People who film indoors, close to actors or along buildings need a small flying camera that can brush a wall or a sleeve without its blades touching it. The product is a 3.5-inch ducted cinewhoop quadcopter. It carries its own forward camera with digital video, a satellite receiver and, when wanted, a second action camera. It is flown outdoors and indoors by trained pilots, in dust and in air up to 40 °C, and it lands hard now and then.

The maker produces small moulded and machined components and assembles electronics. Its moulds fill no hard-plastic wall under 1 mm, and it can't cut carbon fibre. The craft sells at a middle price, so cost matters, but steady pictures matter more. The motors, cameras, video unit, antennas and satellite module are bought.

| Need | Target or limit |
|---|---|
| Volume | 6,000 a year |
| Blades | 3.5-inch class, guarded all round their tips |
| Size, without battery and second camera | 240 × 240 × 80 mm |
| Mass, same state | 320 g |
| Battery | six cells, 22.2 V, up to 220 g, XT60 plug |
| Battery handling | 20 mm strap pulled with 60 N a side; plug pulled with 40 N |
| Second camera | up to 160 g; base with four M2 screws, 30 × 19.5 mm apart |
| Lift in reserve | each rotor can give 3 times its hover share, fully loaded |
| Forward camera | 20 mm wide; set from level to 35° up with a pocket key, nothing removed |
| Video unit | 32.5 × 30.5 × 14.5 mm, M1.6 on a 25.5 mm square; card and USB port in reach on the finished craft |
| Picture | no visible rotor shake in hover |
| Electronics | full flight in air of 40 °C |

## Design

**What each rotor must lift**

I allow 286 g for the craft, 220 g for the battery and 160 g for the second camera: 666 g, or 6.5 N. The second camera sits at the nose, and I estimate the balance 15 mm ahead of the middle. With motors 100.4 mm apart, each front rotor then carries 6.5 × (50.2 + 15) / 100.4 / 2 = 2.1 N.

A 90 mm disc moves air at about 11.7 m/s for that thrust, so the air takes 25 W, or some 41 W at 60% blade efficiency. At about 19,000 rpm this is 0.021 N m. A 2105.5 motor of 2650 rpm per volt gives 0.0036 N m per ampere: 0.043 N m at 12 A and 0.079 N m at 22 A. Thrust grows with torque, so I estimate 2.1 × 0.079 / 0.021 = 7.9 N at 22 A; the model's loads take 9 N. The propeller sits straight on the bell, with no reducer, and two 3 × 7 × 3 mm bearings carry the shaft.

**Where the blades go**

| Choice | Taken | Rejected, and why |
|---|---|---|
| Rotor height | motors hang under the arms | Above the plate, the discs come within 5.2 mm of the centre line and sweep the battery's place |
| Guard | left and right mouldings | In one piece, the slots and port openings that face the middle couldn't be pulled from a mould |
| Electronics | one board | The bay has 10 mm between plate and video unit; one board, with its sockets and the air above it, takes 8 mm |
| Cameras | both on a floating carrier | Bolted to the plate, they take the rotors' shake directly |

The ring bores are 95 mm, which leaves 2.5 mm at the blade tips. Motor spacing is that bore plus 5.4 mm for the walls, hence a diagonal of 142 mm. Each ring stands from 5 to 17.5 mm above the floor, and the blades turn between about 6 and 12 mm.

**Arms, and the sheet they are cut from**

One 3.5 mm top plate carries everything. The guards have 1.8 mm pads clamped between arms and motors, and posts tie them to the plate. At an arm's neck, 12 mm from the front motor's axis and 6.1 mm wide, 9 N gives 9 × 12.2 / (6.1 × 3.5² / 6) = 9 MPa, low beside the laminate's 100 MPa or so.

Stiffness is the difficulty. The maker can't cut carbon fibre, so the plates are phenolic laminate of about 7 GPa. A rear arm meets the broad plate 15 mm from the motor's axis, where it is 7.5 mm wide. As a bar fixed there it has 3 × 7,000 × 27 / 15³ = 168 N/mm, and with 22 g of motor and propeller it rings near 440 Hz. The plate behind it bends too, so the true figure is lower and may meet the estimated 240 to 320 Hz of hover. Carbon sheet of 50 GPa would ring 2.7 times as high. I keep outline and thickness suited to carbon, so plates cut outside fit unchanged.

**Keeping the pictures still**

The 2 mm carrier stands on four hollow rubber dampers, 44 mm apart across and 33 mm along. Two small dampers steady the camera cradle at the nose. The metal cap in each large damper has 1 mm of air round its stem and under its head, so it is only a stop. Its collar squeezes the damper's 1 mm sole by 0.2 mm, which holds the rubber down when the craft drops. Without a second camera the craft hovers near 240 Hz. Dampers of 40 Shore A would ring near 190 Hz upright and enlarge upright shake 1 / ((240 / 190)² − 1) = 1.7 times. All six are therefore silicone of 20 Shore A, with about 0.43 of that stiffness. I estimate resonances of 60 Hz sideways and 125 Hz upright, or 46 Hz upright with the heaviest camera, to be tested. This lets 1 / ((240 / 125)² − 1) = 0.37 of the upright shake through, though with the heaviest camera the carrier reaches its stops at about 8 g upright, where 40 Shore A would hold to 20 g. Sideways it then rings near 60 × 46 / 125 = 22 Hz and reaches them at about 2 g.

Four 3 mm spacers, glued to the carrier, lift the second camera's base. Laid flat, the base could be touched by the forward camera, which at 35° stands 1.6 mm above the carrier there. The base's screws must reach 6 mm below it, through spacer, carrier and nut.

The forward camera turns on two pivot screws and is locked by two more, which run in arcs of 9.6 mm radius. The pivots stand above the top plate and the lock screws below it, so a short 1.5 mm key reaches all four from inside the guard's struts. At 50 N of clamp and 0.2 friction, one lock screw holds 96 N mm. The 8.3 g camera, 5 mm off its pivot in a 20 g shock, asks for 8 N mm.

**Fitting the video unit between the rings**

Set square to the frame, the unit would leave at most about 0.6 mm at the ring walls. Turned by 45°, its sides face the rings with about 4 mm or more free. A notch in the front left ring then passes a USB plug and the card. Slots in the plate beneath and in the rear rings let air through.

**Battery, wiring and aerials**

Two rails, 49 mm apart, take the strap. With 60 N over 20 mm between screws 36 mm apart, the bar sees about 74 MPa. The XT60 faces up behind the battery. Two 12 AWG leads run under the plate to the board, each to a lobe of its own pole. Three 20 AWG leads follow each arm. Two ties hold the tail's thinner leads to the battery leads, clear of the blades. The satellite module and both antennas sit at the tail in flexible mounts.

The board eases the motors to 48 A in all, the sum of their rated 12 A, after a few seconds at full throttle; long climbs lose thrust. The time is to be set by measuring the heat of the XT60 and the front motors, and the craft isn't released before that, nor with phenolic plates.

**Materials and how they are made**

| Pieces | Material | Process | What it asks of the shape |
|---|---|---|---|
| Top plate, carrier, bottom plate | phenolic laminate | drilled and routed | flat, rounded inner corners |
| Guard halves | PC | injection moulded | draft; slots open along four slides |
| Propellers | PC | injection moulded | 1 mm wall, bevelled only at the trailing edge |
| Camera cradle | PA6 | injection moulded | cheeks lean 0.6° |
| Antenna fork, GPS holder | TPU | injection moulded | open between cheeks; leaning holes drilled |
| Dampers | silicone, 20 Shore A | compression moulded | lips that strip off a core |
| Side inserts | silicone | compression moulded | barbed plug |
| Posts, damper caps | aluminium 7075-T6 | turned, tapped | round |
| Strap rails | aluminium 7075-T6 | milled, tapped | two set-ups |
| Control board | FR4 | etched, reflowed | hand-soldered pads reached from below |

At 6,000 craft a year, moulds suit the guards and mounts, while the plates need no tool of their own.

**Building and mending it**

1. Screw posts, rails and battery connector to the top plate, then the tail mounts.
2. Glue the spacers to the carrier, build carrier, cradle and camera as a unit and fit it on its dampers.
3. Tape in the receiver, hang the board on grommets and solder the battery leads.
4. Offer up the guards, fit the motors from below and solder their leads through the ducts.
5. Close the bay with the bottom plate and video unit. Propellers go on last.

A propeller comes off with two screws. Screws that bear directly on the guard have washer heads.

**Check against the brief**

| Target | Verdict |
|---|---|
| 6,000 a year, middle price | not costed: tools, bought parts and carbon plates must be priced before release |
| Guarded 3.5-inch blades | met: rings overlap the blades above and below |
| 240 × 240 × 80 mm | met: about 209 × 204 × 72 mm, to the video antenna |
| 320 g | met: 286.1 g |
| Battery, 22.2 V | to be tested: four motors at 22 A draw 88 A through a 60 A connector, so only for seconds |
| Strap 60 N | met: about 74 MPa in the rail, which yields near 500, 30 N a screw, and at most 60 × 24.5 / (20 × 3.5² / 6) = 36 MPa in the plate beside its window |
| Plug 40 N | met: 20 N a screw, and 40 × 85 / 94 = 36 MPa in the plate with the craft held by its front ducts, against some 100 |
| Second camera, 160 g | met for screw pattern and resting weight: about 0.5 N a damper, which at 46 Hz sinks it 9,810 / (2π × 46)² = 0.12 mm of the 3.1 mm free above the plate |
| 3 times hover share | to be tested: 7.9 / 2.1 = 3.8 by estimate, for seconds; eased to 48 A, all four together hold only 7.9 × 48 / 22 / 6.5 = 2.7, so lasting lift needs stronger motors |
| Tilt to 35° | met without the second camera: 0 to 40°; to be tested with it: at 35° the spacers leave 3 − 1.6 = 1.4 mm between the forward camera and its base, but a body that overhangs the base may still be touched |
| Video unit, with card and USB in reach | met: about 4 mm free at the rings, ports reached through the left front duct |
| No rotor shake | missed: the phenolic plate may resonate near hover speed; by estimate the dampers let 0.37 of the upright shake through |
| 40 °C | to be tested: the board relies on the propellers' draught |
| Hard-plastic walls of 1 mm | missed: the guard's cored feet thin to about 0.5 mm at the floor, its bore walls to about 0.9 mm at their lower edge beside the web pockets and rear pillar cores, the propeller hub to 2.5 − 1.05 − 0.77 = 0.68 mm between its holes; the feet must grow or lose their cores, those pockets and pillar cores shrink, and the hub's screw holes be drilled after moulding |
| Hard landings | not shown: the blow on feet, struts and arm necks has to be worked out, for a drop height to be asked of the buyer |
| Dust | not shown: the motors are open, and the board needs a coating that isn't in the model yet |

The phenolic plates are the main weakness, and I don't clear them for flight. Carbon plates must be bought in, and the model below doesn't have them. An outside cutter and a price have to be found, and the lift worked out anew: some 10 g more leaves 7.9 × 48 / 22 / 6.63 = 2.6 times the hover share at 48 A. To hold 3, the board must allow 3 × 6.63 × 22 / 7.9 = 55 A in all, and each front motor must bear about 3 × 2.1 × 22 / 7.9 = 18 A for long. The blades' 1 mm wall costs an estimated 5% in torque. The board must not run at full throttle in still air.

design.py (build123d, millimetres) builds the pieces and their assembly, and ends with product, the parts list, where each made piece names the folder of its shop programs. Its other words: bodies: what moves as one, the first standing still; joins: how the copies of a body hold; joints: a tree, each at 0 in the pose drawn; holds_by: the pair that keeps a setting, or hand, or load; stops: copies that meet at the end of a range; cables: drawn only; order: each copy with the way it comes from, and how far; show: about six seconds of the product at work; in_place: wound, tied or threaded where it sits; carries: the load of its use; yearly: how many are made in a year; spec: the ratings, loads, sizes and flows of such a product; drives: what moves each axis; tools: tool points with their payload; balances: it walks, flies, swims or balances. Part 1 of 2:

FILE: design.py
"""3.5-inch ducted cinewhoop: digital video, GPS, T antenna. +y is the nose, +x the craft's right."""

import math
from functools import cache

from build123d import *


LOW = (Align.CENTER, Align.CENTER, Align.MIN)
HIGH = (Align.CENTER, Align.CENTER, Align.MAX)
SIDES = (1, -1)

# ---- Layout
WHEELBASE = 142
MOTOR_XY = WHEELBASE / 2 / math.sqrt(2)
PLATE_TOP, PLATE_T = 33, 3.5
PLATE_Z = PLATE_TOP - PLATE_T
CARRIER_Z, CARRIER_T = 39.7, 2
BOTTOM_T = 1.5
EDGE_BREAK = 0.4
M2, M2_CLEAR, M2_TAP, M2_PITCH = 2, 2.2, 1.6, 0.4
M16_CLEAR = 1.8
HEAD_D, HEAD_H = 3.5, 1.3  # M2 button head
WASHER_HEAD = [(2.3, 0, 0), (2.3, 0.35, 0), (1.7, 0.35, 0), (1.6, 1.1, 0.6), (1, 1.4, 0)]  # M2, for screws that bear on plastic
SINK_D, SINK_DEPTH = 4, 1.2  # counterbores in the top plate
MOTOR_PCD = 12  # motor seat: four M2
STACK = 25.5  # standard 25.5 mm square of boards and video units
NOSE_POST, SIDE_POST = (23.5, 92.7), (24.6, 2.2)
BAY_POSTS = [(0, 27), (0, -32.7)]
DAMPER_X, DAMPER_YS = 22, (53, 86)
NOSE_DAMPER = (17.2, 91.2)
TAIL_SCREW = (5, -62)
XT60_Y, XT60_SCREWS, XT60_PINS = -51.2, 20.5, 7.2  # XT60 panel connector
XT60_CUTOUT = (16.2, 8.8)
RAIL_X, RAIL_Y, RAIL_SCREWS = 24.5, -1, 36

# ---- Top plate; outlines are corners (x, y, radius) of the right half
ARM_END = [(-8, 3.4, 1.5), (-6.1, 8.6, 3.2), (0, 5.6, 2.5), (6.1, 8.6, 3.2), (9.3, 0, 9)]  # along the arm and across it, from the motor
PLATE_TAIL = [(8.5, -66.5, 3), (8.5, -60.8, 2), (12.6, -57.2, 4), (14.2, -54.3, 3), (37, -42.2, 3)]
PLATE_WAIST = [(29.7, -22.8, 4), (29.7, -18.6, 2), (24.4, -14.6, 3), (24.4, -2, 3), (29.4, 2, 3), (29.4, 28.7, 9)]
PLATE_NOSE = [(39.3, 43.9, 1.4), (37.3, 45.5, 1.4), (26.5, 87.5, 4), (27.6, 93.6, 3), (23.2, 97.8, 3), (13.1, 93, 3), (14.6, 80, 10), (14.6, 60, 5), (4, 53.3, 6)]
WINDOW = (12, 18, 1.5)
CROSS_SLOT, CROSS_SLOT_Y = (18, 3.5), 20.7
GILL = [(-2.6, -3.6, 1.2), (2.6, -0.3, 1.2), (2.6, 3.6, 1.2), (-2.6, 0.3, 1.2)]
GILL_X, GILL_YS = 23.6, (10.3, 25.7, 33.5, 41.3)
PLATE_VENTS = [
    [(15, -9.6, 1.2), (18.2, -7.6, 1.5), (18.2, 9, 1.5), (15, 9, 1.5)],
    [(16.1, -23.3, 2), (14.6, -47.3, 2), (31.9, -37.4, 2)],
    [(5.6, -26.6, 1), (5.6, -38.8, 2), (8.8, -42.8, 1.2), (10.3, -31.2, 1.5)],
    [(13.4, 32.7, 1.2), (16.6, 39.4, 1.5), (12.2, 48.8, 2), (7.8, 48.8, 1), (12.1, 40.8, 1.5), (10.6, 37.7, 1.2)],
    [(30.3, 53.4, 1), (28.3, 63.8, 2), (24, 66.6, 1), (26.4, 55.8, 2)],
    [(27, 67.4, 1), (25.1, 76.2, 2), (21.4, 78.8, 1), (23.4, 69.8, 2)],
]
ARROW = [(0, 32.8, 2), (6.6, 30.3, 1), (6.6, 34.8, 1), (3.6, 36, 1), (2.8, 39.8, 2), (0, 42.4, 1.2)]
NOSE_DAMPER_HOLE, NOSE_DAMPER_SINK, NOSE_DAMPER_DEPTH = 3.5, 5.8, 1.6

# ---- Camera carrier and bottom plate
CARRIER = [(0, 56.4, 8), (30.1, 43.7, 5.4), (23.2, 69.5, 30), (33.4, 107.6, 5.4), (10.6, 81, 3), (10.6, 71.3, 2)]
CARRIER_VENT = [(16.3, 75.2, 1), (16.6, 62.2, 3), (21.2, 59.2, 1), (20, 65, 6), (19.9, 73, 2)]
CARRIER_SLOT, CARRIER_SLOT_Y = (15, 3.5), 63
CRADLE_SCREW = (12.5, 68.5)
CARRIER_NUTS = [(15, 58.7), (15, 78.2)]  # take the action camera's base
SPACER_D, SPACER_H = 4, 3  # lift that base clear of the tilted forward camera
NUT_FLANGE, NUT_HIGH, NUT_SHANK, NUT_SUNK, NUT_SEAT = 4.9, 1.9, 3.2, 1, 1.2  # M2 press nut
NUT_FLANGE_T = NUT_HIGH - NUT_SUNK
NUT_SINK_D = 5
BOTTOM_TIP_X, BOTTOM_TIP_Y = 33, 37  # outline between the rings
BOTTOM_VENT, BOTTOM_VENT_PITCH = (20, 3.5), 6.5  # cooling slots under the video unit

# ---- Guard; a ring's places are (angle, radius) about its motor, 0 outward and 90 toward the nose or tail
RING_Z, RING_TOP = 5, 17.5
BORE_R, WALL_R = 47.5, 49.4
DRAFT, BORE_DRAFT = 0.7, 1.3
FLANGE_T, FLANGE_ROUND = 1.4, 0.5
RIM_ARCS = [[(-41, 54), (5, 51.5), (36, 51.7)], [(40.5, 54.9), (85, 51.6), (116.5, 51.9)], [(120, 55.2), (146, 51.9), (180, 49.9)]]
GROOVE_ARCS = [[(-39, 51.2), (5, WALL_R), (35.5, 49.5)], [(44.5, 51.5), (85, WALL_R), (115, 49.6)], [(126, 51.2), (146, 49.7), (187, 49.3)]]
SLOT_Z, SLOT_H, SLOT_ROUND = 11.6, 4.8, 0.9
RING_SLOTS = {0: [(-37, -5), (-1.5, 2), (5.5, 34)], 90: [(46.5, 73.5), (77.5, 81), (85, 113.5)], 180: [(128, 147), (151, 154.5), (160, 185)]}  # by the way they open
AIR_SLOT = (208, 233)  # in the rear ring, cools the video unit
PORT_NOTCH, PORT_Z = (210, 237), 11  # in the front ring, passes the video unit's card and a USB-C plug of 12.35 x 6.5
BRIDGE_X, BRIDGE_R, BRIDGE_T, BRIDGE_HALF = 82.5, 36, 3.8, 12.6
PANEL_HALF, PANEL_DEPTH = 10.5, 0.7
INSERT_W, INSERT_H, INSERT_T = 18, 5.4, 1.4
BARB, BARB_LONG = 0.4, 1.6  # the insert's plug catches behind the bridge
TUNNEL_W, TUNNEL_H, TUNNEL_END = 8.2, 3.7, 41  # passage through the web, shut by the red insert
WEB_TIPS, WEB_POCKET, WEB_POCKET_DEPTH, WEB_RIM = (37.6, 61.8), (40.5, 59.8), 2.9, 1.2
RIB_T, BOSS_D = 2, 5.6
CORED_Z, PILLAR_CORE, FOOT_CORE, FOOT_CORE_AT = 15, 3, 1.7, (41.6, 52.3)  # the rear pillar and the feet are cored from below
SHUT_OFF, SHUT_OFF_D = (-76, BORE_R - 1.65), 5  # a flute in each bore blunts the edge where the passage breaks through
GATE_LAND = (1.2, 5, 1.5)  # on the flange that faces the other half
FOOT = {  # by height: corners (angle, radius, rounding)
    RING_Z + 0.6: [(32.5, 48.4, 0.7), (40.2, 54.9, 2.6), (49, 53.2, 1.2), (50, 48.4, 1.2)],
    3.2: [(37, 49.5, 1), (39.9, 54.5, 2), (45.4, 53.4, 1.5), (45.6, 49.5, 1.5)],
    0: [(39.3, 51, 1), (40.1, 54, 1.2), (43.7, 53.5, 1.1), (43.7, 51, 1.1)],
}
PAD_T, CUP_WALL, CUP_PLAY, CUP_BACK = 1.8, 2.1, 0.15, 10
MOTOR_Z = PLATE_Z - PAD_T
STRUT = [(2, 9, 0), (7.4, 10.9, 3), (13.6, 17.1, 6), (13.6, 43.5, 5), (9.5, 50, 0), (23, 50, 0), (23, 46.5, 0), (18, 41.8, 3.5), (18, 18, 3)]  # half of the Y, from the motor
STRUT_ROUND = 0.8
ARCH_START, ARCH_TOP_END, ARCH_LOW_END = 11.8, (50.6, 17.2), (47.9, 16.6)

# ---- Posts, strap rails, dampers
POST_D, POST_CHAMFER = 4, 0.15
POST_LONG = PLATE_Z - RING_TOP
BAY_POST_LONG, BAY_THREAD, BAY_DRILL = PLATE_Z - RING_Z, 5.6, 6.6
RAIL_LONG, RAIL_W, RAIL_H, RAIL_BAR = 41, 4.6, 6.3, 2.9
RAIL_FOOT, RAIL_GUSSET, RAIL_SLOPE = 4.8, 1.6, 1.5
RAIL_GROOVE, RAIL_GROOVE_DEPTH = (20, 1.8), 0.3
RAIL_RELIEF, RAIL_RELIEF_DEPTH = 6.6, 0.4  # under the bar, beside each foot
RAIL_THREAD, RAIL_DRILL = 4.1, 4.8
DAMPER_D, DAMPER_FOOT, DAMPER_LIP, DAMPER_LIP_T = 10.2, 8.4, 8.8, 0.8
DAMPER_NECK, DAMPER_WALL, DAMPER_SOLE = 7.2, 1.2, 1  # a hollow ball of 20 Shore A, which touches the cap with its sole alone
DAMPER_H = CARRIER_Z + CARRIER_T + DAMPER_LIP_T - PLATE_TOP
FLOAT = 1  # air round the cap's stem and under its head: the cap is only a stop
CAP_D, CAP_RIM, CAP_H, CAP_FLAT, CAP_KEY, CAP_KEY_DEPTH, KEY_PLAY = 8.8, 0.7, 2, 5, 2, 1.3, 0.05
CAP_STEM, CAP_THREAD, CAP_DRILL, CAP_PILOT = 3.4, 5.5, 6.5, 1.5  # stem through the damper
CAP_COLLAR, CAP_COLLAR_T, CAP_TAPER, SOLE_SQUEEZE = 5.2, 0.6, 2, 0.2  # a collar passes the damper's bore and clamps its sole to the plate
CAP_COLLAR_Z = DAMPER_SOLE - SOLE_SQUEEZE
CAP_Z, DAMPER_BORE = DAMPER_H + FLOAT, CAP_STEM + 2 * FLOAT
BALL_D, BALL_LIP, BALL_LIP_T, BALL_BORE = 6.6, 5.4, 1.2, 1.5

# ---- Camera and cradle
TILT_AT, CAMERA_TILT, TILT_RANGE = (79.3, 35.6), 27, (0, 40)  # a key reaches the pivot screws over the top plate, behind the front dampers
CAMERA_W, CAMERA_H, CAMERA_BACK, CAMERA_SEAM, CAMERA_NECK, CAMERA_FRONT = 20, 19.5, -8.5, 4, 8, 11.5
CAMERA_ROUND, LENS_D, CAMERA_PIVOT, CAMERA_THREAD = 4.5, 12, (-1.5, 4.2), 4.5
LOCK_R, LOCK_ANGLE = 9.6, 250  # the lock screws run in an arc about the pivot, where a key reaches them under the top plate
CHEEK_T, CHEEK_LEAN, EAR_Z, EAR_T = 2, 0.6, 21.9, 1.7
BAR_TOP, BAR_T = CARRIER_Z, 3.6
BAR = [(6, 56.4, 1), (7.5, 60.5, 2), (15.4, 65, 2), (15.4, 71.5, 2), (11.6, 76.3, 0), (10.3, 76.3, 0), (10.3, 71.5, 0), (9, 69.2, 1)]
BAR_CORE, BAR_CORE_DEPTH = [(3.4, 59.8, 1), (5.8, 67.4, 1)], 1.6  # cored from below
CHEEK = [(70, BAR_TOP, 0), (70.1, BAR_TOP - BAR_T, 0), (71, BAR_TOP - BAR_T, 0), (72.4, 23.4, 3), (78, EAR_Z, 0), (89, EAR_Z, 0), (88.6, 35.5, 3), (86.5, BAR_TOP, 2)]  # (y, z, radius)
EAR = [(10.4, 84, 0), (12, 84, 0), (22.5, 90.7, 3.3), (16.4, 96.6, 3.3), (12, 89, 0), (10.4, 89, 0)]
APRON, APRON_H = [(5.5, 56.6, 0.8), (9, 68.6, 0.6), (7, 68.6, 0.6), (4, 58.7, 0.8)], 5.3  # wall round the room behind the camera

# ---- Tail
TONGUE_T, FORK_BASE_T = 3, 2.8
TONGUE = [(8.6, -66.4, 1), (8.6, -58.4, 3), (2.2, -58.4, 2), (0, -60.8, 1.5)]
FORK_Z = PLATE_TOP + TONGUE_T
EYE, EYE_R, EYE_D, T_STEM = (-68.5, 47), 4.7, 4.5, 6.8
FORK_INNER, FORK_T = (7, 9), 2.6  # x of a cheek's inner face at its root and at its eye
FORK_CHEEK = [(-60.5, FORK_Z, 0), (-60.5, 39.2, 1), (-64.2, 42, 3), (-63.9, 47.3, 0), (-72, 44, 0), (-68, 40.2, 2), (-66.4, FORK_Z, 0)]  # (y, z, radius)
MAST_AT, MAST_LEAN = (-76.5, 38), 41  # mouth of the video antenna's socket; lean from upright
MAST_D, SOCKET_BORE, SOCKET_D, SOCKET_LONG, SOCKET_DEEP, STEM_IN = 3.6, 3.3, 7, 6, 9, 7.5
DECK = [(-66, PLATE_TOP, 0), (-66, FORK_Z, 0), (-72.8, FORK_Z, 1), (-79.6, 30.1, 0), (-77.8, 27.7, 0), (-71.7, PLATE_TOP, 1)]
DECK_HALF, WING_X = 7.4, 11
WING = [(-66.7, PLATE_TOP, 0), (-66.9, 35.8, 0.5), (-69.2, 39.6, 1), (-79.2, 30.8, 0), (-77, 25.6, 2), (-71.2, 25.6, 3), (-69.4, PLATE_TOP, 1)]
WING_EYE, WING_EYE_D, WING_SLIT = (-74, 29.3), 4, [(-73.6, 30.5), (-72.4, 34.4), (-69.6, 36.6)]
GPS_AT, GPS_SLOPE = (-79.2, 33.3), 22  # upper front edge of the pocket
GPS_BOX, GPS_BOX_H, GPS_POCKET, GPS_FLOOR = 24, 8, 21, 1.3
GPS_BOARD_Z, GPS_BOARD_T, GPS_PATCH, GPS_PATCH_T = 1.6, 1, 18.5, 3.8
GPS_LIP = (10, 0.5, 1)  # two lips over the module's board: length, reach, height
LEAD_HOLE, LEAD_HOLE_D = (-1.5, -68.2), 3

# ---- Propeller; sections are (radius, chord ahead, chord behind, angle, thickness)
PROP_D, HUB_D, HUB_H, PROP_PCD, PROP_STUB = 90, 10.4, 5.5, 5, 1.5  # T mount: two M2, 5 apart, round a 1.5 stub
PROP_HOLE = 2.1
BLADE = [(3.4, 3.9, 3.9, 24, 3.4), (11, 5.6, 5.9, 24, 2.1), (21, 7.6, 7.2, 21, 1.4), (32, 7.9, 6.4, 18, 1.2), (40, 6.4, 5.9, 16, 1.1), (44.7, 4, 5, 14, 1.1)]
BLADE_Z, BLADE_RAKE, BLADE_CAMBER = -2.9, 0.6, 0.03  # the blades rise from roots that lie under the hub's seat, so that it bears flat on the bell
BLADE_WALL, BLADE_BEVEL, BLADE_TAIL = 1, 1, 0.3  # behind its crest a blade thins to the shop's least wall in PC, and only then is bevelled to its trailing edge
CREST = 0.3
AEROFOIL = [(0.025, 0.44), (0.1, 0.78), (CREST, 1), (0.5, 0.88), (0.75, 0.53), (1, 0)]  # NACA four-digit: share of the way from the round nose to the bevel, share of the thickness

# ---- Motor 2105.5, from its mounting face
MOTOR_H, BELL_D, BASE_T, TUBE_D, SHAFT_D = 16, 26, 3, 8.6, 3
STATOR_D, STATOR_Z, STATOR_H, TEETH, POLES, AIR_GAP = 21, 6.4, 5.5, 12, 14, 0.2
BELL_Z, BELL_CAP_Z, BELL_SPOKES, BELL_NOTCH = 5.7, 13.6, 5, 2
BEARING_D, BEARING_W, BEARING_ZS = 7, 3, (1.5, 9.4)  # 683

# ---- Electronics
BOARD_W, BOARD_L, BOARD_T, BOARD_Z, BOARD_HOLE = 42, 49, 1.6, 24.4, 3
BOARD_TAB, BOARD_NOTCH = (10, -34), (3, -29.7)  # corners of the two lobes for the battery leads, and of the notch between them for the bay post
PHASE_XS, PHASE_Y, PHASE_HOLE, PHASE_LEAD_D = (11, 15, 19), 22.8, 1.2, 1.8  # 20 AWG; an iron reaches the pads from below, through the ducts
BATTERY_PAD, BATTERY_HOLE, BATTERY_LEAD_D = (6.5, -30.8), 3, 4.5  # 12 AWG
CAPACITOR_Y, CAPACITOR_D, CAPACITOR_H, CAPACITOR_PITCH, CAPACITOR_HOLE = -25.4, 8, 16, 3.5, 0.8
USB_X, USB_Y = -22.2, -6.6  # mouth of the USB-C socket: a plug of 12.35 x 6.5 passes behind the side post
SOCKET_X, FRONT_SOCKET_Y, GPS_SOCKET_Y = 20.3, 8.6, -6  # mouths of the JST SH sockets: their plugs pass before and behind the side posts
SH_SOCKET, SH_ENTRY, SH_GRIP, SH_NOSE, SH_KEY = (4.25, 2.9), 3, 2, 1.7, 0.3
SH_SQUEEZE = 0.04  # of the plug's friction ribs, drawn over its whole flanks
GROMMET_D, GROMMET_UNDER = 4.4, 2.9  # 8 long in all: the nuts stand below the sockets
VIDEO_BOX, VIDEO_Y, VIDEO_TURN = (32.5, 30.5, 14.5), 2, 135
VIDEO_PORTS, VIDEO_PORT_Z = {"harness": (0, -15, 7), "camera": (7.5, -15, 4), "antenna": (-7.5, 15, 2.4)}, 12.6  # x, y and width of each socket
RECEIVER, RECEIVER_Y = (11, 18, 3), 40
TIE_AT, TIE_D, TIE_W, TIE_T, TIE_HEAD = (6.1, -40), 6.4, 2.5, 1, (3.3, 4.4, 4.2)  # ties hold the tail's leads to the stiff battery leads, clear of the blades
XT60_FLANGE_T, XT60_SHROUD, XT60_TAIL = 2.5, 6.7, 12


def polar(angle, radius, centre=(0, 0)):
    return centre[0] + radius * math.cos(math.radians(angle)), centre[1] + radius * math.sin(math.radians(angle))


def on_ring(angle, radius):
    return polar(angle, radius, (MOTOR_XY, MOTOR_XY))


def both_sides(*places):
    return [(side * x, y) for x, y in places for side in SIDES]


def mirrored(half):
    """The corners of a whole outline from those of its right half."""
    return half + [(-x, y, r) for x, y, r in reversed(half) if x]


def outline(corners):
    """A face through corners (x, y, radius)."""
    points, arcs = [Vector(c[:2]) for c in corners], []
    for k, (point, corner) in enumerate(zip(points, corners)):
        back, on = (points[k - 1] - point).normalized(), (points[(k + 1) % len(points)] - point).normalized()
        half = math.acos(back.dot(on)) / 2
        reach = corner[2] / math.tan(half)
        arcs.append((point + back * reach, point + (back + on).normalized() * corner[2] * (1 / math.sin(half) - 1), point + on * reach))
    edges = []
    for arc, following in zip(arcs, arcs[1:] + arcs[:1]):
        if arc[0] != arc[2]:
            edges.append(Edge.make_three_point_arc(*arc))
        edges.append(Edge.make_line(arc[2], following[0]))
    face = Face(Wire(edges))
    return face if face.normal_at().Z > 0 else -face


def drafted(sketch, plane, length, angle=DRAFT):
    """A sketch extruded from a plane, narrowing by the angle as it goes."""
    with BuildPart() as prism:
        with BuildSketch(plane):
            add(sketch)
        extrude(amount=length)
        ends = prism.faces().filter_by(plane)
        draft([f for f in prism.faces() if f not in ends], plane, angle)
    return prism.part


def facing_down(z):
    """A level plane that looks down, for outlines that are symmetric about x."""
    return Plane((0, 0, z), x_dir=(1, 0, 0), z_dir=(0, 0, -1))


def arm_end(way):
    """Corners round the motor seat of the front (1) or rear (-1) right arm."""
    whole = [(u, -v, r) for u, v, r in ARM_END] + ARM_END[-2::-1]
    k = math.sqrt(0.5)
    return [(MOTOR_XY + k * (u - v), way * (MOTOR_XY + k * (u + v)), r) for u, v, r in whole][::way]


MOTOR_SCREWS = [polar(a, MOTOR_PCD / 2, (x * MOTOR_XY, y * MOTOR_XY)) for x in SIDES for y in SIDES for a in range(0, 360, 90)]
BOARD_SCREWS = both_sides((STACK / 2, STACK / 2), (STACK / 2, -STACK / 2))
POST_SCREWS = both_sides(NOSE_POST, SIDE_POST) + BAY_POSTS
RAIL_FEET = both_sides(*[(RAIL_X, RAIL_Y + way * RAIL_SCREWS / 2) for way in SIDES])
DAMPERS = both_sides(*[(DAMPER_X, y) for y in DAMPER_YS])
SUNK_HOLES = MOTOR_SCREWS + BOARD_SCREWS + POST_SCREWS
PLAIN_HOLES = RAIL_FEET + DAMPERS + both_sides(TAIL_SCREW, (XT60_SCREWS / 2, XT60_Y))
VIDEO_SCREWS = [polar(a, STACK / math.sqrt(2), (0, VIDEO_Y)) for a in range(0, 360, 90)]


@cache
def top_plate_shape():
    with BuildSketch() as shape:
        add(outline(mirrored(PLATE_TAIL + arm_end(-1) + PLATE_WAIST + arm_end(1) + PLATE_NOSE)))
        vents = [outline(vent) for vent in PLATE_VENTS] + [Pos(GILL_X, y) * outline(GILL) for y in GILL_YS]
        add([*vents, *[vent.mirror(Plane.YZ) for vent in vents], outline(mirrored(ARROW))], mode=Mode.SUBTRACT)
        RectangleRounded(*WINDOW, mode=Mode.SUBTRACT)
        with Locations((0, CROSS_SLOT_Y), (0, -CROSS_SLOT_Y)):
            SlotOverall(*CROSS_SLOT, mode=Mode.SUBTRACT)
        with Locations((0, XT60_Y)):
            RectangleRounded(*XT60_CUTOUT, 1, mode=Mode.SUBTRACT)
    return shape.sketch


def make_top_plate():
    with BuildPart() as plate:
        extrude(top_plate_shape(), PLATE_T)
        chamfer(plate.faces().sort_by(Axis.Z)[-1].outer_wire().edges(), EDGE_BREAK)
        with Locations(Plane.XY.offset(PLATE_T)):
            with Locations(SUNK_HOLES):
                CounterBoreHole(M2_CLEAR / 2, SINK_D / 2, SINK_DEPTH)
            with Locations(both_sides(NOSE_DAMPER)):
                CounterBoreHole(NOSE_DAMPER_HOLE / 2, NOSE_DAMPER_SINK / 2, NOSE_DAMPER_DEPTH)
            with Locations(PLAIN_HOLES):
                Hole(M2_CLEAR / 2)
    return plate.part


@cache
def carrier_shape():
    with BuildSketch() as shape:
        add(outline(mirrored(CARRIER)))
        add([outline(CARRIER_VENT), outline(CARRIER_VENT).mirror(Plane.YZ)], mode=Mode.SUBTRACT)
        with Locations((0, CARRIER_SLOT_Y)):
            RectangleRounded(*CARRIER_SLOT, 1.2, mode=Mode.SUBTRACT)
        with Locations(DAMPERS):
            Circle(DAMPER_NECK / 2, mode=Mode.SUBTRACT)
    return shape.sketch


def make_camera_carrier():
    with BuildPart() as plate:
        extrude(carrier_shape(), CARRIER_T)
        chamfer(plate.faces().sort_by(Axis.Z)[-1].outer_wire().edges(), EDGE_BREAK)
        with Locations(both_sides(*CARRIER_NUTS)):
            Hole(M2_CLEAR / 2)
            Cylinder(NUT_SHANK / 2, NUT_SEAT, align=LOW, mode=Mode.SUBTRACT)  # seats of the press nuts
        with Locations([(x, y, CARRIER_T) for x, y in both_sides(CRADLE_SCREW)]):
            CounterBoreHole(NUT_SHANK / 2, NUT_SINK_D / 2, NUT_FLANGE_T)
    return plate.part


@cache
def bottom_plate_shape():
    with BuildSketch() as shape:
        Rectangle(2 * BOTTOM_TIP_X, 2 * BOTTOM_TIP_Y)
        with GridLocations(2 * MOTOR_XY, 2 * MOTOR_XY, 2, 2):
            Circle(BORE_R + 0.3, mode=Mode.SUBTRACT)
        fillet(shape.vertices(), 2)
        with Locations(Pos(0, VIDEO_Y) * Rot(0, 0, 45)):
            with GridLocations(0, BOTTOM_VENT_PITCH, 1, 3):
                SlotOverall(*BOTTOM_VENT, mode=Mode.SUBTRACT)
    return shape.sketch


def make_bottom_plate():
    with BuildPart() as plate:
        extrude(bottom_plate_shape(), BOTTOM_T)
        with Locations(both_sides(SIDE_POST) + BAY_POSTS):
            Hole(M2_CLEAR / 2)
        with Locations(VIDEO_SCREWS):
            Hole(M16_CLEAR / 2)
    return plate.part


# ======== Guard
def bridge_x(y, depth=0):
    """The hollow outer face of the bridge between two rings, or a face at a depth behind it."""
    return BRIDGE_X + BRIDGE_R - math.sqrt((BRIDGE_R + depth) ** 2 - y * y)


def guard_shape():
    """Two rings with their saw-tooth rims, the bridge outside and the rib inside."""
    rib_x = SIDE_POST[0] - RIB_T / 2
    rib_angle = 180 + math.degrees(math.acos((MOTOR_XY - rib_x) / WALL_R))
    rims = [[on_ring(*p) for p in arc] for arc in RIM_ARCS]
    shoulder = (bridge_x(BRIDGE_HALF), BRIDGE_HALF)
    with BuildSketch() as shape:
        with BuildLine():
            RadiusArc((BRIDGE_X, 0), shoulder, BRIDGE_R)
            for start, rim in zip([shoulder] + [r[-1] for r in rims], rims):
                Line(start, rim[0])
                ThreePointArc(*rim)
            ThreePointArc(rims[-1][-1], on_ring(210, WALL_R), on_ring(rib_angle, WALL_R))
            Polyline(on_ring(rib_angle, WALL_R), (rib_x, 0), (BRIDGE_X, 0))
        make_face()
        for corner, r in [(shoulder, 4), *[(rim[0], 3) for rim in rims], *[(rim[-1], 2) for rim in rims[:2]]]:
            fillet(shape.vertices().sort_by_distance((*corner, 0))[0], r)
        mirror(about=Plane.XZ)
    return shape.sketch


def between_rings(x0, x1, radius, round_, hollow=False):
    """What two circles about the motors leave free between x0 and x1; hollow: it follows the bridge."""
    with BuildSketch() as gap:
        with Locations(((x0 + x1) / 2, 0)):
            Rectangle(x1 - x0, 40)
        with Locations((MOTOR_XY, MOTOR_XY), (MOTOR_XY, -MOTOR_XY)):
            Circle(radius, mode=Mode.SUBTRACT)
        if hollow:
            with Locations((BRIDGE_X + BRIDGE_R, 0)):
                Circle(BRIDGE_R + BRIDGE_T, mode=Mode.SUBTRACT)
        fillet(gap.vertices(), round_)
    return gap.sketch


def ring_bore():
    grow = math.tan(math.radians(BORE_DRAFT))
    with BuildPart() as bore:
        with Locations((MOTOR_XY, MOTOR_XY, RING_TOP)):
            Cone(BORE_R + grow * (RING_TOP - RING_Z), BORE_R, RING_TOP - RING_Z, align=HIGH)
    return bore.part


def rim_groove(arc):
    """The channel between a ring's flanges, along one arc."""
    path = Edge.make_three_point_arc(*[on_ring(*p) for p in arc])
    low, high = RING_Z + FLANGE_T + 0.7, RING_TOP - FLANGE_T - 0.7
    across = Plane(path @ 0, x_dir=(path @ 0) - path.arc_center, z_dir=-(path % 0))
    with BuildPart() as groove:
        with BuildSketch(across):
            add(outline([(0, low, 1), (6, low - 1.4, 0), (6, high + 1.4, 0), (0, high, 1)]))
        revolve(axis=Axis(path.arc_center, (0, 0, 1)), revolution_arc=math.degrees(path.length / path.radius))
    return groove.part


def ring_slot(way, angles, less, z=SLOT_Z, high=SLOT_H):
    """A slot through the wall between two angles; it opens along the way, in which its slide leaves."""
    a, b = (WALL_R * math.sin(math.radians(angle - way)) for angle in angles)
    near, far = min(abs(a), abs(b)) * (a * b > 0), max(abs(a), abs(b))
    start, end = math.sqrt(54 ** 2 - near ** 2), math.sqrt(46.5 ** 2 - far ** 2)
    mouth = Plane((*polar(way + 90, (a + b) / 2, on_ring(way, start)), z), x_dir=(*polar(way + 90, 1), 0), z_dir=(*polar(way, -1), 0))
    with BuildSketch() as section:
        RectangleRounded(abs(b - a) + 0.2 - 2 * less, high + 0.2 - 2 * less, SLOT_ROUND - less)
    return drafted(section.sketch, mouth, start - end, 1)


def ring_slots(way, less=0):
    """The slots of both rings that open one way; less: smaller all round by so much."""
    slots = front_and_rear(*[ring_slot(way, angles, less) for angles in RING_SLOTS[way]])
    if way == 180:
        slots += [ring_slot(way, AIR_SLOT, less, SLOT_Z - 0.4, 4).mirror(Plane.XZ), ring_slot(way, PORT_NOTCH, less, PORT_Z + 5, 10)]
    return slots


def web_tunnel():
    mouth = Plane((BRIDGE_X + 2, 0, SLOT_Z), x_dir=(0, 1, 0), z_dir=(-1, 0, 0))
    with BuildSketch() as section:
        RectangleRounded(TUNNEL_W, TUNNEL_H, 0.4)
    return drafted(section.sketch, mouth, BRIDGE_X + 2 - TUNNEL_END, 0.6)


def bridge_recess(wide, high, round_, depth):
    with BuildPart() as recess:
        with BuildSketch(Plane.YZ.offset(BRIDGE_X - 3)):
            with Locations((0, SLOT_Z)):
                RectangleRounded(wide, high, round_)
        extrude(amount=8)
        with Locations((BRIDGE_X + BRIDGE_R, 0, 0)):
            Cylinder(BRIDGE_R + depth, RING_TOP, align=LOW, mode=Mode.INTERSECT)
    return recess.part


def arch_profile():
    """The section of a cup and its struts through the motor's axis."""
    with BuildSketch() as arch:
        with BuildLine():
            Polyline((ARCH_START, PLATE_TOP), (0, PLATE_TOP), (0, MOTOR_Z), (ARCH_START, MOTOR_Z))
            TangentArc((ARCH_START, MOTOR_Z), ARCH_LOW_END, tangent=(1, 0))
            Polyline(ARCH_LOW_END, (ARCH_TOP_END[0], ARCH_LOW_END[1]), ARCH_TOP_END)
            TangentArc((ARCH_START, PLATE_TOP), ARCH_TOP_END, tangent=(1, 0))
        make_face()
    return arch.sketch


def arm_seat(grow, back):
    """The end of an arm about its motor, grown all round and cut off behind."""
    with BuildSketch() as seat:
        half = [(-CUP_BACK - 4, ARM_END[0][1], 0)] + ARM_END
        add(outline([(u, -v, r) for u, v, r in half] + half[-2::-1]), rotation=45)
        offset(amount=grow)
        with Locations(polar(45, -back - 10)):
            Rectangle(20, 30, rotation=45, mode=Mode.SUBTRACT)
    return seat.sketch


@cache
def strut():
    """The cup that wraps an arm's end, and the Y that arches from it down to the ring."""
    with BuildSketch() as plan:
        add(arm_seat(CUP_WALL + 0.2, CUP_BACK))
        add(outline(STRUT + [(y, x, r) for x, y, r in STRUT[-2::-1]]))
    with BuildPart() as part:
        with BuildSketch(Plane.XZ):
            add(arch_profile())
        revolve(axis=Axis.Z)
        add(drafted(plan.sketch, Plane.XY.offset(16), 18), mode=Mode.INTERSECT)
        crest = [f for f in part.faces() if f.normal_at().Z > 0.5]
        fillet([e for f in crest for e in f.edges() if sum(e in g.edges() for g in crest) == 1 and e.center().Z > RING_TOP + 0.5], STRUT_ROUND)
        with BuildSketch(mode=Mode.PRIVATE) as flared:
            add(arm_seat(CUP_PLAY + 0.06, CUP_BACK + 2), rotation=-90)
        add(drafted(flared.sketch, facing_down(PLATE_TOP + 1), PLATE_T + 1), mode=Mode.SUBTRACT)
        with Locations((0, 0, MOTOR_Z)):
            Hole(2.5)  # clears the motor's shaft
            with PolarLocations(MOTOR_PCD / 2, 4):
                Hole(M2_CLEAR / 2)
    return part.part


def foot():
    with BuildPart() as part:
        for z, corners in FOOT.items():
            with BuildSketch(Plane.XY.offset(z)):
                add(outline([(*on_ring(angle, radius), r) for angle, radius, r in corners]))
        loft()
    return part.part


def shut_off():
    with BuildPart() as flute:
        with Locations((*on_ring(*SHUT_OFF), RING_Z)):
            Cone(SHUT_OFF_D / 2 + 0.15, SHUT_OFF_D / 2, SLOT_Z + TUNNEL_H / 2 - RING_Z, align=LOW)
    return flute.part


CORE_HOLES = [((NOSE_POST[0], -NOSE_POST[1]), PILLAR_CORE), *[((x, way * y), FOOT_CORE) for x, y in [on_ring(*FOOT_CORE_AT)] for way in SIDES]]


def front_and_rear(*solids):
    return [*solids, *[s.mirror(Plane.XZ) for s in solids]]


def unslotted_guard():
    high = RING_TOP - RING_Z
    with BuildPart() as guard:
        with BuildSketch(Plane.XY.offset(RING_Z)):
            add(guard_shape())
        extrude(amount=high)
        fillet(guard.edges().filter_by(Plane.XY), FLANGE_ROUND)
        add(front_and_rear(*[rim_groove(arc) for arc in GROOVE_ARCS]), mode=Mode.SUBTRACT)
        add(front_and_rear(foot()))
        add(front_and_rear(ring_bore()), mode=Mode.SUBTRACT)
        # web between the rings: two windows, and a pocket from above and from below
        for window in (between_rings(SIDE_POST[0] + RIB_T / 2, WEB_TIPS[0], WALL_R - 0.1, 1.5), between_rings(WEB_TIPS[1], BRIDGE_X, WALL_R - 0.1, 1.2, True)):
            add(drafted(window, facing_down(RING_TOP), high), mode=Mode.SUBTRACT)
        pocket = between_rings(*WEB_POCKET, BORE_R + WEB_RIM, 0.8)
        add(drafted(pocket, facing_down(RING_TOP), WEB_POCKET_DEPTH, 1), mode=Mode.SUBTRACT)
        add(drafted(pocket, Plane.XY.offset(RING_Z), WEB_POCKET_DEPTH + 0.7, 1), mode=Mode.SUBTRACT)
        with Locations((*SIDE_POST, RING_Z)):
            Cone(BOSS_D / 2, BOSS_D / 2 - 0.2, high, align=LOW)
        # seat of the red insert
        add(bridge_recess(2 * PANEL_HALF, high - 2 * FLANGE_T - 1, 1.5, PANEL_DEPTH), mode=Mode.SUBTRACT)
        add(bridge_recess(INSERT_W, INSERT_H, 1.2, PANEL_DEPTH + 1), mode=Mode.SUBTRACT)
        add([web_tunnel(), *front_and_rear(shut_off())], mode=Mode.SUBTRACT)
        with Locations([(MOTOR_XY - RIM_ARCS[2][2][1], way * MOTOR_XY, RING_TOP) for way in SIDES]):
            Box(*GATE_LAND, align=(Align.MIN, Align.CENTER, Align.MAX))
        add(front_and_rear(Pos(MOTOR_XY, MOTOR_XY) * strut()))
        with Locations((*NOSE_POST, RING_Z), (*SIDE_POST, RING_Z)):
            Cone(M2_CLEAR / 2 + 0.13, M2_CLEAR / 2, high, align=LOW, mode=Mode.SUBTRACT)
        for place, d in CORE_HOLES:
            with Locations(place):
                Cone(d / 2, d / 2 - 0.17, CORED_Z, align=LOW, mode=Mode.SUBTRACT)
    return guard.part


@cache
def make_guard_right():
    with BuildPart() as guard:
        add(unslotted_guard())
        add([slot for way in RING_SLOTS for slot in ring_slots(way)], mode=Mode.SUBTRACT)
    return guard.part


def make_guard_left():
    with BuildPart() as guard:
        add(make_guard_right())
        mirror(about=Plane.YZ, mode=Mode.REPLACE)
    return guard.part


# ======== Turned and milled aluminium
def drilled(depth, d):
    """A blind hole up from z = 0, with the drill's point."""
    with BuildPart() as hole:
        with BuildSketch(Plane.XZ):
            Polygon((0, 0), (d / 2, 0), (d / 2, depth), (0, depth + 0.3 * d), align=None)
        revolve(axis=Axis.Z)
    return hole.part


def make_side_post():
    with BuildPart() as post:
        Cylinder(POST_D / 2, POST_LONG, align=LOW)
        chamfer(post.edges().filter_by(GeomType.CIRCLE), POST_CHAMFER)
        Hole(M2 / 2)
    return post.part


def make_nose_post():
    return make_side_post()  # with a diamond knurl over its length


def make_bay_post():
    with BuildPart() as post:
        Cylinder(POST_D / 2, BAY_POST_LONG, align=LOW)
        chamfer(post.edges().filter_by(GeomType.CIRCLE), POST_CHAMFER)
        with Locations(Plane.XY, facing_down(BAY_POST_LONG)):
            Cylinder(M2 / 2, BAY_THREAD, align=LOW, mode=Mode.SUBTRACT)
            add(drilled(BAY_DRILL, M2_TAP), mode=Mode.SUBTRACT)
    return post.part


def make_strap_rail():
    end, span, under = RAIL_LONG / 2, RAIL_LONG / 2 - RAIL_FOOT, RAIL_H - RAIL_BAR
    with BuildPart() as rail:
        with BuildSketch():
            SlotOverall(RAIL_LONG, RAIL_W)
        extrude(amount=RAIL_H)
        chamfer(rail.edges().group_by(Axis.Z)[-1], EDGE_BREAK)
        with BuildSketch(Plane.XZ):
            add(outline(mirrored([(span, -1, 0), (span, under + RAIL_RELIEF_DEPTH, RAIL_GUSSET), (span - RAIL_RELIEF, under + RAIL_RELIEF_DEPTH, RAIL_GUSSET), (span - RAIL_RELIEF, 0, 0)])))
            Rectangle(2 * (span - RAIL_RELIEF / 2), under, align=(Align.CENTER, Align.MIN))
            add([outline([(way * (end - RAIL_SLOPE - 1), RAIL_H + 1, 0), (way * (end + 1), RAIL_H - RAIL_SLOPE - 1, 0), (way * (end + 1), RAIL_H + 1, 0)]) for way in SIDES])
        extrude(amount=RAIL_W, both=True, mode=Mode.SUBTRACT)
        with BuildSketch(Plane.XY.offset(RAIL_H)):
            SlotOverall(*RAIL_GROOVE)
        extrude(amount=-RAIL_GROOVE_DEPTH, mode=Mode.SUBTRACT)
        with GridLocations(RAIL_SCREWS, 0, 2, 1):
            Cylinder(M2 / 2, RAIL_THREAD, align=LOW, mode=Mode.SUBTRACT)
            add(drilled(RAIL_DRILL, M2_TAP), mode=Mode.SUBTRACT)
    return rail.part


def make_damper_cap():
    top, stem, collar, collar_top = CAP_Z + CAP_H, CAP_STEM / 2, CAP_COLLAR / 2, CAP_COLLAR_Z + CAP_COLLAR_T
    with BuildPart() as cap:
        with BuildSketch(Plane.XZ):
            Polygon((0, 0), (stem - POST_CHAMFER, 0), (stem, POST_CHAMFER), (stem, CAP_COLLAR_Z),
                    (collar - POST_CHAMFER, CAP_COLLAR_Z), (collar, CAP_COLLAR_Z + POST_CHAMFER), (collar, collar_top), (stem, collar_top + CAP_TAPER),
                    (stem, CAP_Z), (CAP_D / 2, CAP_Z), (CAP_D / 2, CAP_Z + CAP_RIM), (CAP_FLAT / 2, top), (0, top), align=None)
        revolve(axis=Axis.Z)
        Cylinder(M2 / 2, CAP_THREAD, align=LOW, mode=Mode.SUBTRACT)
        add([drilled(CAP_DRILL, M2_TAP), facing_down(top) * drilled(CAP_PILOT, CAP_KEY)], mode=Mode.SUBTRACT)
        with BuildSketch(Plane.XY.offset(top)):
            RegularPolygon((CAP_KEY + KEY_PLAY) / 2, 6, major_radius=False)
        extrude(amount=-CAP_KEY_DEPTH, mode=Mode.SUBTRACT)
    return cap.part


# ======== Rubber
def make_damper():
    seat, lip, bore, stem = CARRIER_Z - PLATE_TOP, DAMPER_H - DAMPER_LIP_T, DAMPER_BORE / 2, CAP_STEM / 2
    with BuildPart() as damper:
        with BuildSketch(Plane.XZ):
            with BuildLine():
                ThreePointArc((DAMPER_FOOT / 2, 0), (DAMPER_D / 2, seat / 2), (DAMPER_LIP / 2, seat))
                Polyline((DAMPER_LIP / 2, seat), (DAMPER_NECK / 2, seat), (DAMPER_NECK / 2, lip), (DAMPER_LIP / 2, lip), (DAMPER_LIP / 2, DAMPER_H), (bore, DAMPER_H), (bore, seat - 0.6))
                ThreePointArc((bore, seat - 0.6), (DAMPER_D / 2 - DAMPER_WALL, seat / 2), (bore + 0.4, DAMPER_SOLE))
                Polyline((bore + 0.4, DAMPER_SOLE), (stem, DAMPER_SOLE), (stem, 0), (DAMPER_FOOT / 2, 0))
            make_face()
        revolve(axis=Axis.Z)
    return damper.part


def make_nose_damper():
    neck, lip = NOSE_DAMPER_HOLE / 2, BALL_LIP / 2
    low, high, top = EAR_T, PLATE_Z - EAR_Z, PLATE_TOP - NOSE_DAMPER_DEPTH - EAR_Z
    with BuildPart() as damper:
        with BuildSketch(Plane.XZ):
            with BuildLine():
                ThreePointArc((lip - 0.4, low), (BALL_D / 2, (low + high) / 2), (lip - 0.4, high))
                Polyline((lip - 0.4, high), (neck, high), (neck, top), (lip, top), (lip - 0.5, top + BALL_LIP_T), (BALL_BORE / 2, top + BALL_LIP_T),
                         (BALL_BORE / 2, -BALL_LIP_T), (lip - 1, -BALL_LIP_T), (lip - 0.3, 0), (neck, 0), (neck, low), (lip - 0.4, low))
            make_face()
        revolve(axis=Axis.Z)
    return damper.part

def make_side_insert():
    face = PANEL_DEPTH + 1 - INSERT_T
    with BuildPart() as insert:
        with BuildSketch(Plane.YZ.offset(-2)):
            RectangleRounded(INSERT_W, INSERT_H, 1.2)
        extrude(amount=4)
        with Locations((BRIDGE_R, 0, 0)):
            Cylinder(BRIDGE_R + face + INSERT_T, 10, mode=Mode.INTERSECT)
            Cylinder(BRIDGE_R + face, 10, mode=Mode.SUBTRACT)
        neck, catch = TUNNEL_H / 2 - 0.08, BRIDGE_T + 0.1
        with BuildSketch(Plane((0, 0, 0), x_dir=(0, 0, 1), z_dir=(0, -1, 0))):
            add(outline(mirrored([(neck, 1, 0), (neck, catch, 0), (neck + BARB, catch, 0), (neck + BARB, catch + 0.3, 0), (neck - 0.3, catch + BARB_LONG, 0)])))
        extrude(amount=TUNNEL_W / 2 - 0.5, both=True)
    return insert.part


def across(corners, x0, x1):
    """A side profile (y, z, radius), extruded from x0 to x1."""
    with BuildPart() as prism:
        with BuildSketch(Plane.YZ.offset(x0)):
            add(outline(corners))
        extrude(amount=x1 - x0)
    return prism.part


def lengthwise(corners):
    """A front profile (x, z), extruded along the whole craft."""
    with BuildPart() as prism:
        with BuildSketch(Plane.XZ):
            add(outline([(x, z, 0) for x, z in corners]))
        extrude(amount=WHEELBASE, both=True)
    return prism.part


def cheek_x(z):
    """The inner face of the cradle's cheek."""
    return CAMERA_W / 2 + 0.03 - (z - TILT_AT[1]) * math.tan(math.radians(CHEEK_LEAN))


def camera_screw_holes():
    """The pivot, and the arc whose ends limit the tilt, as a side profile."""
    with BuildSketch() as holes:
        with Locations(TILT_AT):
            Circle(M2_CLEAR / 2)
        play = math.degrees((M2_CLEAR - M2) / 2 / LOCK_R)
        SlotArc(Edge.make_circle(LOCK_R, Plane(TILT_AT), LOCK_ANGLE + TILT_RANGE[0] + play, LOCK_ANGLE + TILT_RANGE[1] - play), M2_CLEAR)
    return holes.sketch


def make_camera_cradle():
    with BuildPart() as cradle:
        add(across(CHEEK, 9, 13))
        add(lengthwise([(cheek_x(20), 20), (cheek_x(20) + CHEEK_T, 20), (cheek_x(40) + CHEEK_T, 40), (cheek_x(40), 40)]), mode=Mode.INTERSECT)
        with BuildSketch(Plane.XY.offset(EAR_Z)):
            add(outline(EAR))
            with Locations(NOSE_DAMPER):
                Circle(NOSE_DAMPER_HOLE / 2, mode=Mode.SUBTRACT)
        extrude(amount=EAR_T)
        with BuildSketch(Plane.YZ):
            add(camera_screw_holes())
        extrude(amount=15, mode=Mode.SUBTRACT)
        mirror(about=Plane.YZ)
        add(drafted(outline(mirrored(BAR)), Plane.XY.offset(BAR_TOP - BAR_T), BAR_T, 1))
        tongue = outline(mirrored([(CARRIER_SLOT[0] / 2 - 0.2, way * (CARRIER_SLOT[1] / 2 - 0.2), 1.1) for way in SIDES]))
        add(drafted(tongue, Plane((0, CARRIER_SLOT_Y, BAR_TOP)), CARRIER_T - 0.2, 1))  # locates the cradle in the carrier's slot
        add(drafted(outline(mirrored(APRON)).mirror(Plane.XZ), facing_down(BAR_TOP - BAR_T), APRON_H, 1))
        add(drafted(outline(mirrored(BAR_CORE)), Plane.XY.offset(BAR_TOP - BAR_T), BAR_CORE_DEPTH, 1), mode=Mode.SUBTRACT)
        with Locations([(x, y, BAR_TOP) for x, y in both_sides(CRADLE_SCREW)]):
            Cylinder(M2_CLEAR / 2, BAR_T, align=HIGH, mode=Mode.SUBTRACT)
    return cradle.part


def fork_x(z):
    """The inner face of a cheek of the antenna fork."""
    return FORK_INNER[0] + (FORK_INNER[1] - FORK_INNER[0]) * (z - FORK_Z) / (EYE[1] - FORK_Z)


def make_antenna_fork():
    with BuildPart() as fork:
        with BuildSketch(Plane.YZ):
            add(outline(FORK_CHEEK))
            with Locations(EYE):
                Circle(EYE_R)
                Circle(EYE_D / 2, mode=Mode.SUBTRACT)
        extrude(amount=15)
        add(lengthwise([(fork_x(30), 30), (fork_x(30) + FORK_T, 30), (fork_x(55) + FORK_T, 55), (fork_x(55), 55)]), mode=Mode.INTERSECT)
        mirror(about=Plane.YZ)
        with BuildSketch(Plane.XY.offset(FORK_Z)):
            add(outline(mirrored(TONGUE)))
            with Locations(both_sides(TAIL_SCREW)):
                Circle(M2_CLEAR / 2, mode=Mode.SUBTRACT)
        extrude(amount=FORK_BASE_T)
    return fork.part


MAST = Plane((0, *MAST_AT), x_dir=(1, 0, 0), z_dir=(0, *polar(90 + MAST_LEAN, 1)))
GPS_RIM = Plane((0, *polar(180 + GPS_SLOPE, GPS_BOX / 2, GPS_AT)), x_dir=(1, 0, 0), z_dir=(0, *polar(90 + GPS_SLOPE, 1)))
GPS_SEAT = GPS_RIM.offset(GPS_FLOOR - GPS_BOX_H)
GPS_LEAD, GPS_PLUG = (0, GPS_POCKET / 2 - 2.4), (7.5, 3.2)


def gps_holder_blank():
    """The GPS holder as it leaves the mould."""
    with BuildPart() as holder:
        add(across(WING, DECK_HALF - 1, WING_X))
        add(lengthwise([(DECK_HALF + 0.3, 24), (WING_X + 1, 24), (WING_X + 1, 41), (DECK_HALF + 0.2, 41), (DECK_HALF, 34.5)]), mode=Mode.INTERSECT)
        mirror(about=Plane.YZ)
        add(across(DECK, -DECK_HALF - 1, DECK_HALF + 1))
        with BuildSketch(Plane.XY.offset(PLATE_TOP)):
            add(outline(mirrored(TONGUE)))
        extrude(amount=TONGUE_T)
        with BuildSketch(mode=Mode.PRIVATE) as box:
            Rectangle(GPS_BOX, GPS_BOX)
            chamfer(box.vertices(), 1.2)
        add(drafted(box.sketch, GPS_RIM.reverse(), GPS_BOX_H))
        with BuildSketch(Plane(MAST.origin, x_dir=(-1, 0, 0), z_dir=MAST.y_dir)):
            Polygon((0, 0), (0, -4.2), (SOCKET_D / 2 + 1.7, -4.2), (SOCKET_D / 2, 0), align=None)
        revolve(axis=Axis(MAST.origin, MAST.z_dir), revolution_arc=180)  # buttress behind the socket
        with Locations(MAST):
            Cylinder(SOCKET_D / 2 - 0.1, SOCKET_LONG, align=HIGH)
        add(drafted(outline(mirrored([(GPS_POCKET / 2 + 0.1, way * (GPS_POCKET / 2 + 0.1), 0.6) for way in SIDES])), GPS_RIM.reverse(), GPS_BOX_H - GPS_FLOOR, 1), mode=Mode.SUBTRACT)
        with BuildSketch(Plane(GPS_SEAT.origin, x_dir=(1, 0, 0), z_dir=-GPS_SEAT.y_dir)):
            z = GPS_BOARD_Z + GPS_BOARD_T
            add([outline([(side * x, h, 0) for x, h in [(GPS_POCKET / 2 + 0.5, z), (GPS_POCKET / 2 - GPS_LIP[1], z), (GPS_POCKET / 2 + 0.5, z + 2 * GPS_LIP[2])]]) for side in SIDES])
        extrude(amount=GPS_LIP[0] / 2, both=True)
        with BuildSketch(GPS_SEAT):
            with Locations(GPS_LEAD):
                RectangleRounded(*GPS_PLUG, 0.8)
        extrude(amount=GPS_FLOOR, both=True, mode=Mode.SUBTRACT)  # passes the GPS lead's JST SH plug
        for side in SIDES:
            with BuildSketch(Plane.YZ.offset(side * WING_X)):
                with Locations(WING_EYE):
                    Circle(WING_EYE_D / 2)
            extrude(amount=-side * (WING_X - DECK_HALF - 1.2), mode=Mode.SUBTRACT)
            with BuildSketch(Plane.YZ.offset(side * WING_X)):
                for a, b in zip(WING_SLIT, WING_SLIT[1:]):
                    SlotCenterPoint((Vector(a) + Vector(b)) / 2, b, 1)
            extrude(amount=-side * 1.2, mode=Mode.SUBTRACT)
    return holder.part


def make_gps_holder():
    with BuildPart() as holder:
        add(gps_holder_blank())
        with Locations(MAST):
            Cylinder(SOCKET_BORE / 2, SOCKET_DEEP, align=HIGH, mode=Mode.SUBTRACT)  # grips the antenna's stem
        with Locations([(x, y, FORK_Z) for x, y in both_sides(TAIL_SCREW)]):
            Cylinder(M2_CLEAR / 2, TONGUE_T, align=HIGH, mode=Mode.SUBTRACT)
        with Locations((*LEAD_HOLE, FORK_Z)):
            Cylinder(LEAD_HOLE_D / 2, TONGUE_T, align=HIGH, mode=Mode.SUBTRACT)  # way of the T antenna's lead
    return holder.part


# ======== Propellers; the origin is the face that bears on the motor
def blade_points(section, share, lift=0):
    """A point of a blade's section: share 1 at the leading edge, -1 at the trailing one; lift above the camber line."""
    radius, ahead, behind, angle, _ = section
    y, z = polar(angle, (ahead - behind) / 2 + share * (ahead + behind) / 2)
    return radius, y, BLADE_Z + radius * math.tan(math.radians(BLADE_RAKE)) + z + BLADE_CAMBER * (ahead + behind) * (1 - share * share) + lift


def aerofoil(section):
    """A blade's section as (y, z), from the bevel over the back, round the nose and along the belly."""
    _, ahead, behind, _, thick = section
    reach = 2 - 2 * BLADE_BEVEL / (ahead + behind)
    back, belly = ([blade_points(section, 1 - reach * aft, way * (share * thick + (1 - share) * BLADE_WALL * (aft > CREST)) / 2)[1:] for aft, share in AEROFOIL] for way in SIDES)
    return [*back[::-1], blade_points(section, 1)[1:], *belly]


@cache
def make_propeller_ccw():
    steps = [math.sqrt(aft) for aft, _ in AEROFOIL]
    with BuildPart() as blade:
        for section in BLADE:
            with BuildSketch(Plane.YZ.offset(section[0])):
                with BuildLine():
                    points = aerofoil(section)
                    add(Edge.make_spline([Vector(p) for p in points], parameters=[*[-s for s in steps[::-1]], 0, *steps]))
                    Polyline(points[-1], *[blade_points(section, -1, -way * BLADE_TAIL / 2)[1:] for way in SIDES], points[0])
                make_face()
        loft()
    with BuildPart() as propeller:
        with BuildSketch(Plane.XZ):
            Polygon((PROP_STUB / 2 + 0.02, 0), (HUB_D / 2 - 0.06, 0), (HUB_D / 2, -HUB_H), (PROP_STUB / 2 + 0.02, -HUB_H), align=None)
        revolve(axis=Axis.Z)
        with PolarLocations(0, 3):
            add(blade.part)
        with PolarLocations(PROP_PCD / 2, 2):
            Hole(PROP_HOLE / 2)
    return propeller.part


def make_propeller_cw():
    with BuildPart() as propeller:
        add(make_propeller_ccw())
        mirror(about=Plane.XZ, mode=Mode.REPLACE)
    return propeller.part


# ======== Control board
BOARD = [(BOARD_NOTCH[0], BOARD_NOTCH[1], 2), (BOARD_NOTCH[0], BOARD_TAB[1], 1), (*BOARD_TAB, 1), (BOARD_TAB[0], -BOARD_L / 2, 1), (BOARD_W / 2, -BOARD_L / 2, 1.5), (BOARD_W / 2, BOARD_L / 2, 1.5)]


def make_control_board():
    with BuildPart() as board:
        extrude(outline(mirrored(BOARD)), BOARD_T)
        for places, d in [(BOARD_SCREWS, BOARD_HOLE), (both_sides(*[(x, way * PHASE_Y) for x in PHASE_XS for way in SIDES]), PHASE_HOLE),
                          (both_sides(BATTERY_PAD), BATTERY_HOLE), (both_sides((CAPACITOR_PITCH / 2, CAPACITOR_Y)), CAPACITOR_HOLE)]:
            with Locations(places):
                Hole(d / 2)
    return board.part


# ======== Bought motor, in its parts; the mounting face is z = 0 and the bell points to +z
def make_motor_base():
    with BuildPart() as base:
        with BuildSketch() as cross:
            SlotCenterToCenter(MOTOR_PCD, 4.6)
            SlotCenterToCenter(MOTOR_PCD, 4.6, rotation=90)
            Circle(TUBE_D / 2 + 0.9)
        extrude(amount=BASE_T)
        Cylinder(TUBE_D / 2, BEARING_ZS[1] + BEARING_W, align=LOW)
        Hole(BEARING_D / 2 - 0.5)
        Cylinder(BEARING_D / 2, BEARING_ZS[0] + BEARING_W, align=LOW, mode=Mode.SUBTRACT)
        with Locations((0, 0, BEARING_ZS[1])):
            Cylinder(BEARING_D / 2, BEARING_W, align=LOW, mode=Mode.SUBTRACT)
        with PolarLocations(MOTOR_PCD / 2, 4):
            Cylinder(M2 / 2, BASE_T, align=LOW, mode=Mode.SUBTRACT)
    return base.part


def make_motor_stator():
    with BuildPart() as stator:
        with BuildSketch(Plane.XY.offset(STATOR_Z)):
            Circle(STATOR_D / 2)
            Circle(STATOR_D / 2 - 0.7, mode=Mode.SUBTRACT)  # pole shoes
            with PolarLocations(STATOR_D / 2, TEETH, 180 / TEETH):
                Rectangle(3, 1.1, mode=Mode.SUBTRACT)
            with PolarLocations(7.5, TEETH):
                Rectangle(5.2, 1.6)  # teeth
            Circle(5.5)  # yoke
            Circle(TUBE_D / 2, mode=Mode.SUBTRACT)
        extrude(amount=STATOR_H)
    return stator.part


def make_motor_windings():
    with BuildPart() as coil:
        with BuildSketch(Plane.YZ.offset(5.6)):
            with Locations((0, STATOR_Z + STATOR_H / 2)):
                RectangleRounded(3.8, STATOR_H + 2.8, 1.6)
                Rectangle(1.6, STATOR_H, mode=Mode.SUBTRACT)
        extrude(amount=3.9)
    with BuildPart() as windings:
        with PolarLocations(0, TEETH):
            add(coil.part)
    return windings.part


def make_motor_bearing():
    with BuildPart() as bearing:
        Cylinder(BEARING_D / 2, BEARING_W, align=LOW)
        Hole(SHAFT_D / 2)
        with BuildSketch(Plane.XY, facing_down(BEARING_W)):
            Circle(BEARING_D / 2 - 0.5)
            Circle(SHAFT_D / 2 + 0.6, mode=Mode.SUBTRACT)
        extrude(amount=0.2, mode=Mode.SUBTRACT)  # shields
    return bearing.part


def make_motor_bell():
    r, inner = BELL_D / 2, BEARING_ZS[1] + BEARING_W + 0.05
    with BuildPart() as bell:
        with BuildSketch(Plane.XZ):
            Polygon((r - 0.4, BELL_Z), (r, BELL_Z), (r, BELL_CAP_Z + 0.5), (r - 1, BELL_CAP_Z + 1.3), (HUB_D / 2 + 0.5, MOTOR_H - 0.7), (HUB_D / 2, MOTOR_H), (1, MOTOR_H), (1, inner),
                    (2.1, inner), (2.1, inner + 0.4), (4.6, inner + 0.4), (5.2, BELL_CAP_Z + 0.2), (r - 0.4, BELL_CAP_Z), align=None)
        revolve(axis=Axis.Z)
        with BuildSketch(Plane.XY.offset(BELL_CAP_Z - 0.5)):
            with PolarLocations(0, BELL_SPOKES):
                add(outline([(6, -2.2, 0.8), (10.6, -5.2, 1), (10.6, 5.2, 1), (6, 2.2, 0.8)]))
        extrude(amount=3, mode=Mode.SUBTRACT)  # air windows between the spokes
        with Locations((0, 0, BELL_CAP_Z + 0.1)):
            with PolarLocations(r, BELL_SPOKES, 180 / BELL_SPOKES):
                Box(BELL_NOTCH, BELL_NOTCH, BELL_NOTCH, align=LOW, mode=Mode.SUBTRACT)  # notches in the rim
        with Locations((PROP_PCD / 2, 0, MOTOR_H), (-PROP_PCD / 2, 0, MOTOR_H)):
            Hole(M2 / 2)
    return bell.part


def make_motor_magnets():
    inner = STATOR_D / 2 + AIR_GAP
    with BuildPart() as ring:
        with BuildSketch(Plane.XY.offset(BELL_Z + 0.4)):
            Circle(inner + 1.4)
            Circle(inner, mode=Mode.SUBTRACT)
            with PolarLocations(inner, POLES):
                Rectangle(4, 0.8, mode=Mode.SUBTRACT)
        extrude(amount=STATOR_H + 0.6)
        with BuildSketch(Plane.XY.offset(BELL_Z)):
            Circle(BELL_D / 2 - 0.4)
            Circle(inner + 1.3, mode=Mode.SUBTRACT)
        extrude(amount=BELL_CAP_Z - BELL_Z - 0.5)  # steel ring that closes the flux
    return ring.part


def make_motor_shaft():
    r, clip, shoulder = SHAFT_D / 2 - 0.02, BEARING_ZS[0] - 0.05, BEARING_ZS[1] + BEARING_W + 0.05
    with BuildPart() as shaft:
        with BuildSketch(Plane.XZ):
            Polygon((0, 0.3), (r, 0.3), (r, clip - 0.6), (2.6, clip - 0.6), (2.6, clip), (r, clip), (r, shoulder), (1, shoulder), (1, MOTOR_H),
                    (PROP_STUB / 2, MOTOR_H), (PROP_STUB / 2, MOTOR_H + 3.4), (PROP_STUB / 2 - 0.3, MOTOR_H + 3.7), (0, MOTOR_H + 3.7), align=None)  # with its retaining clip
        revolve(axis=Axis.Z)
    return shaft.part


# ======== Other bought units
CAMERA_HOLES = [CAMERA_PIVOT, polar(LOCK_ANGLE, LOCK_R, CAMERA_PIVOT)]
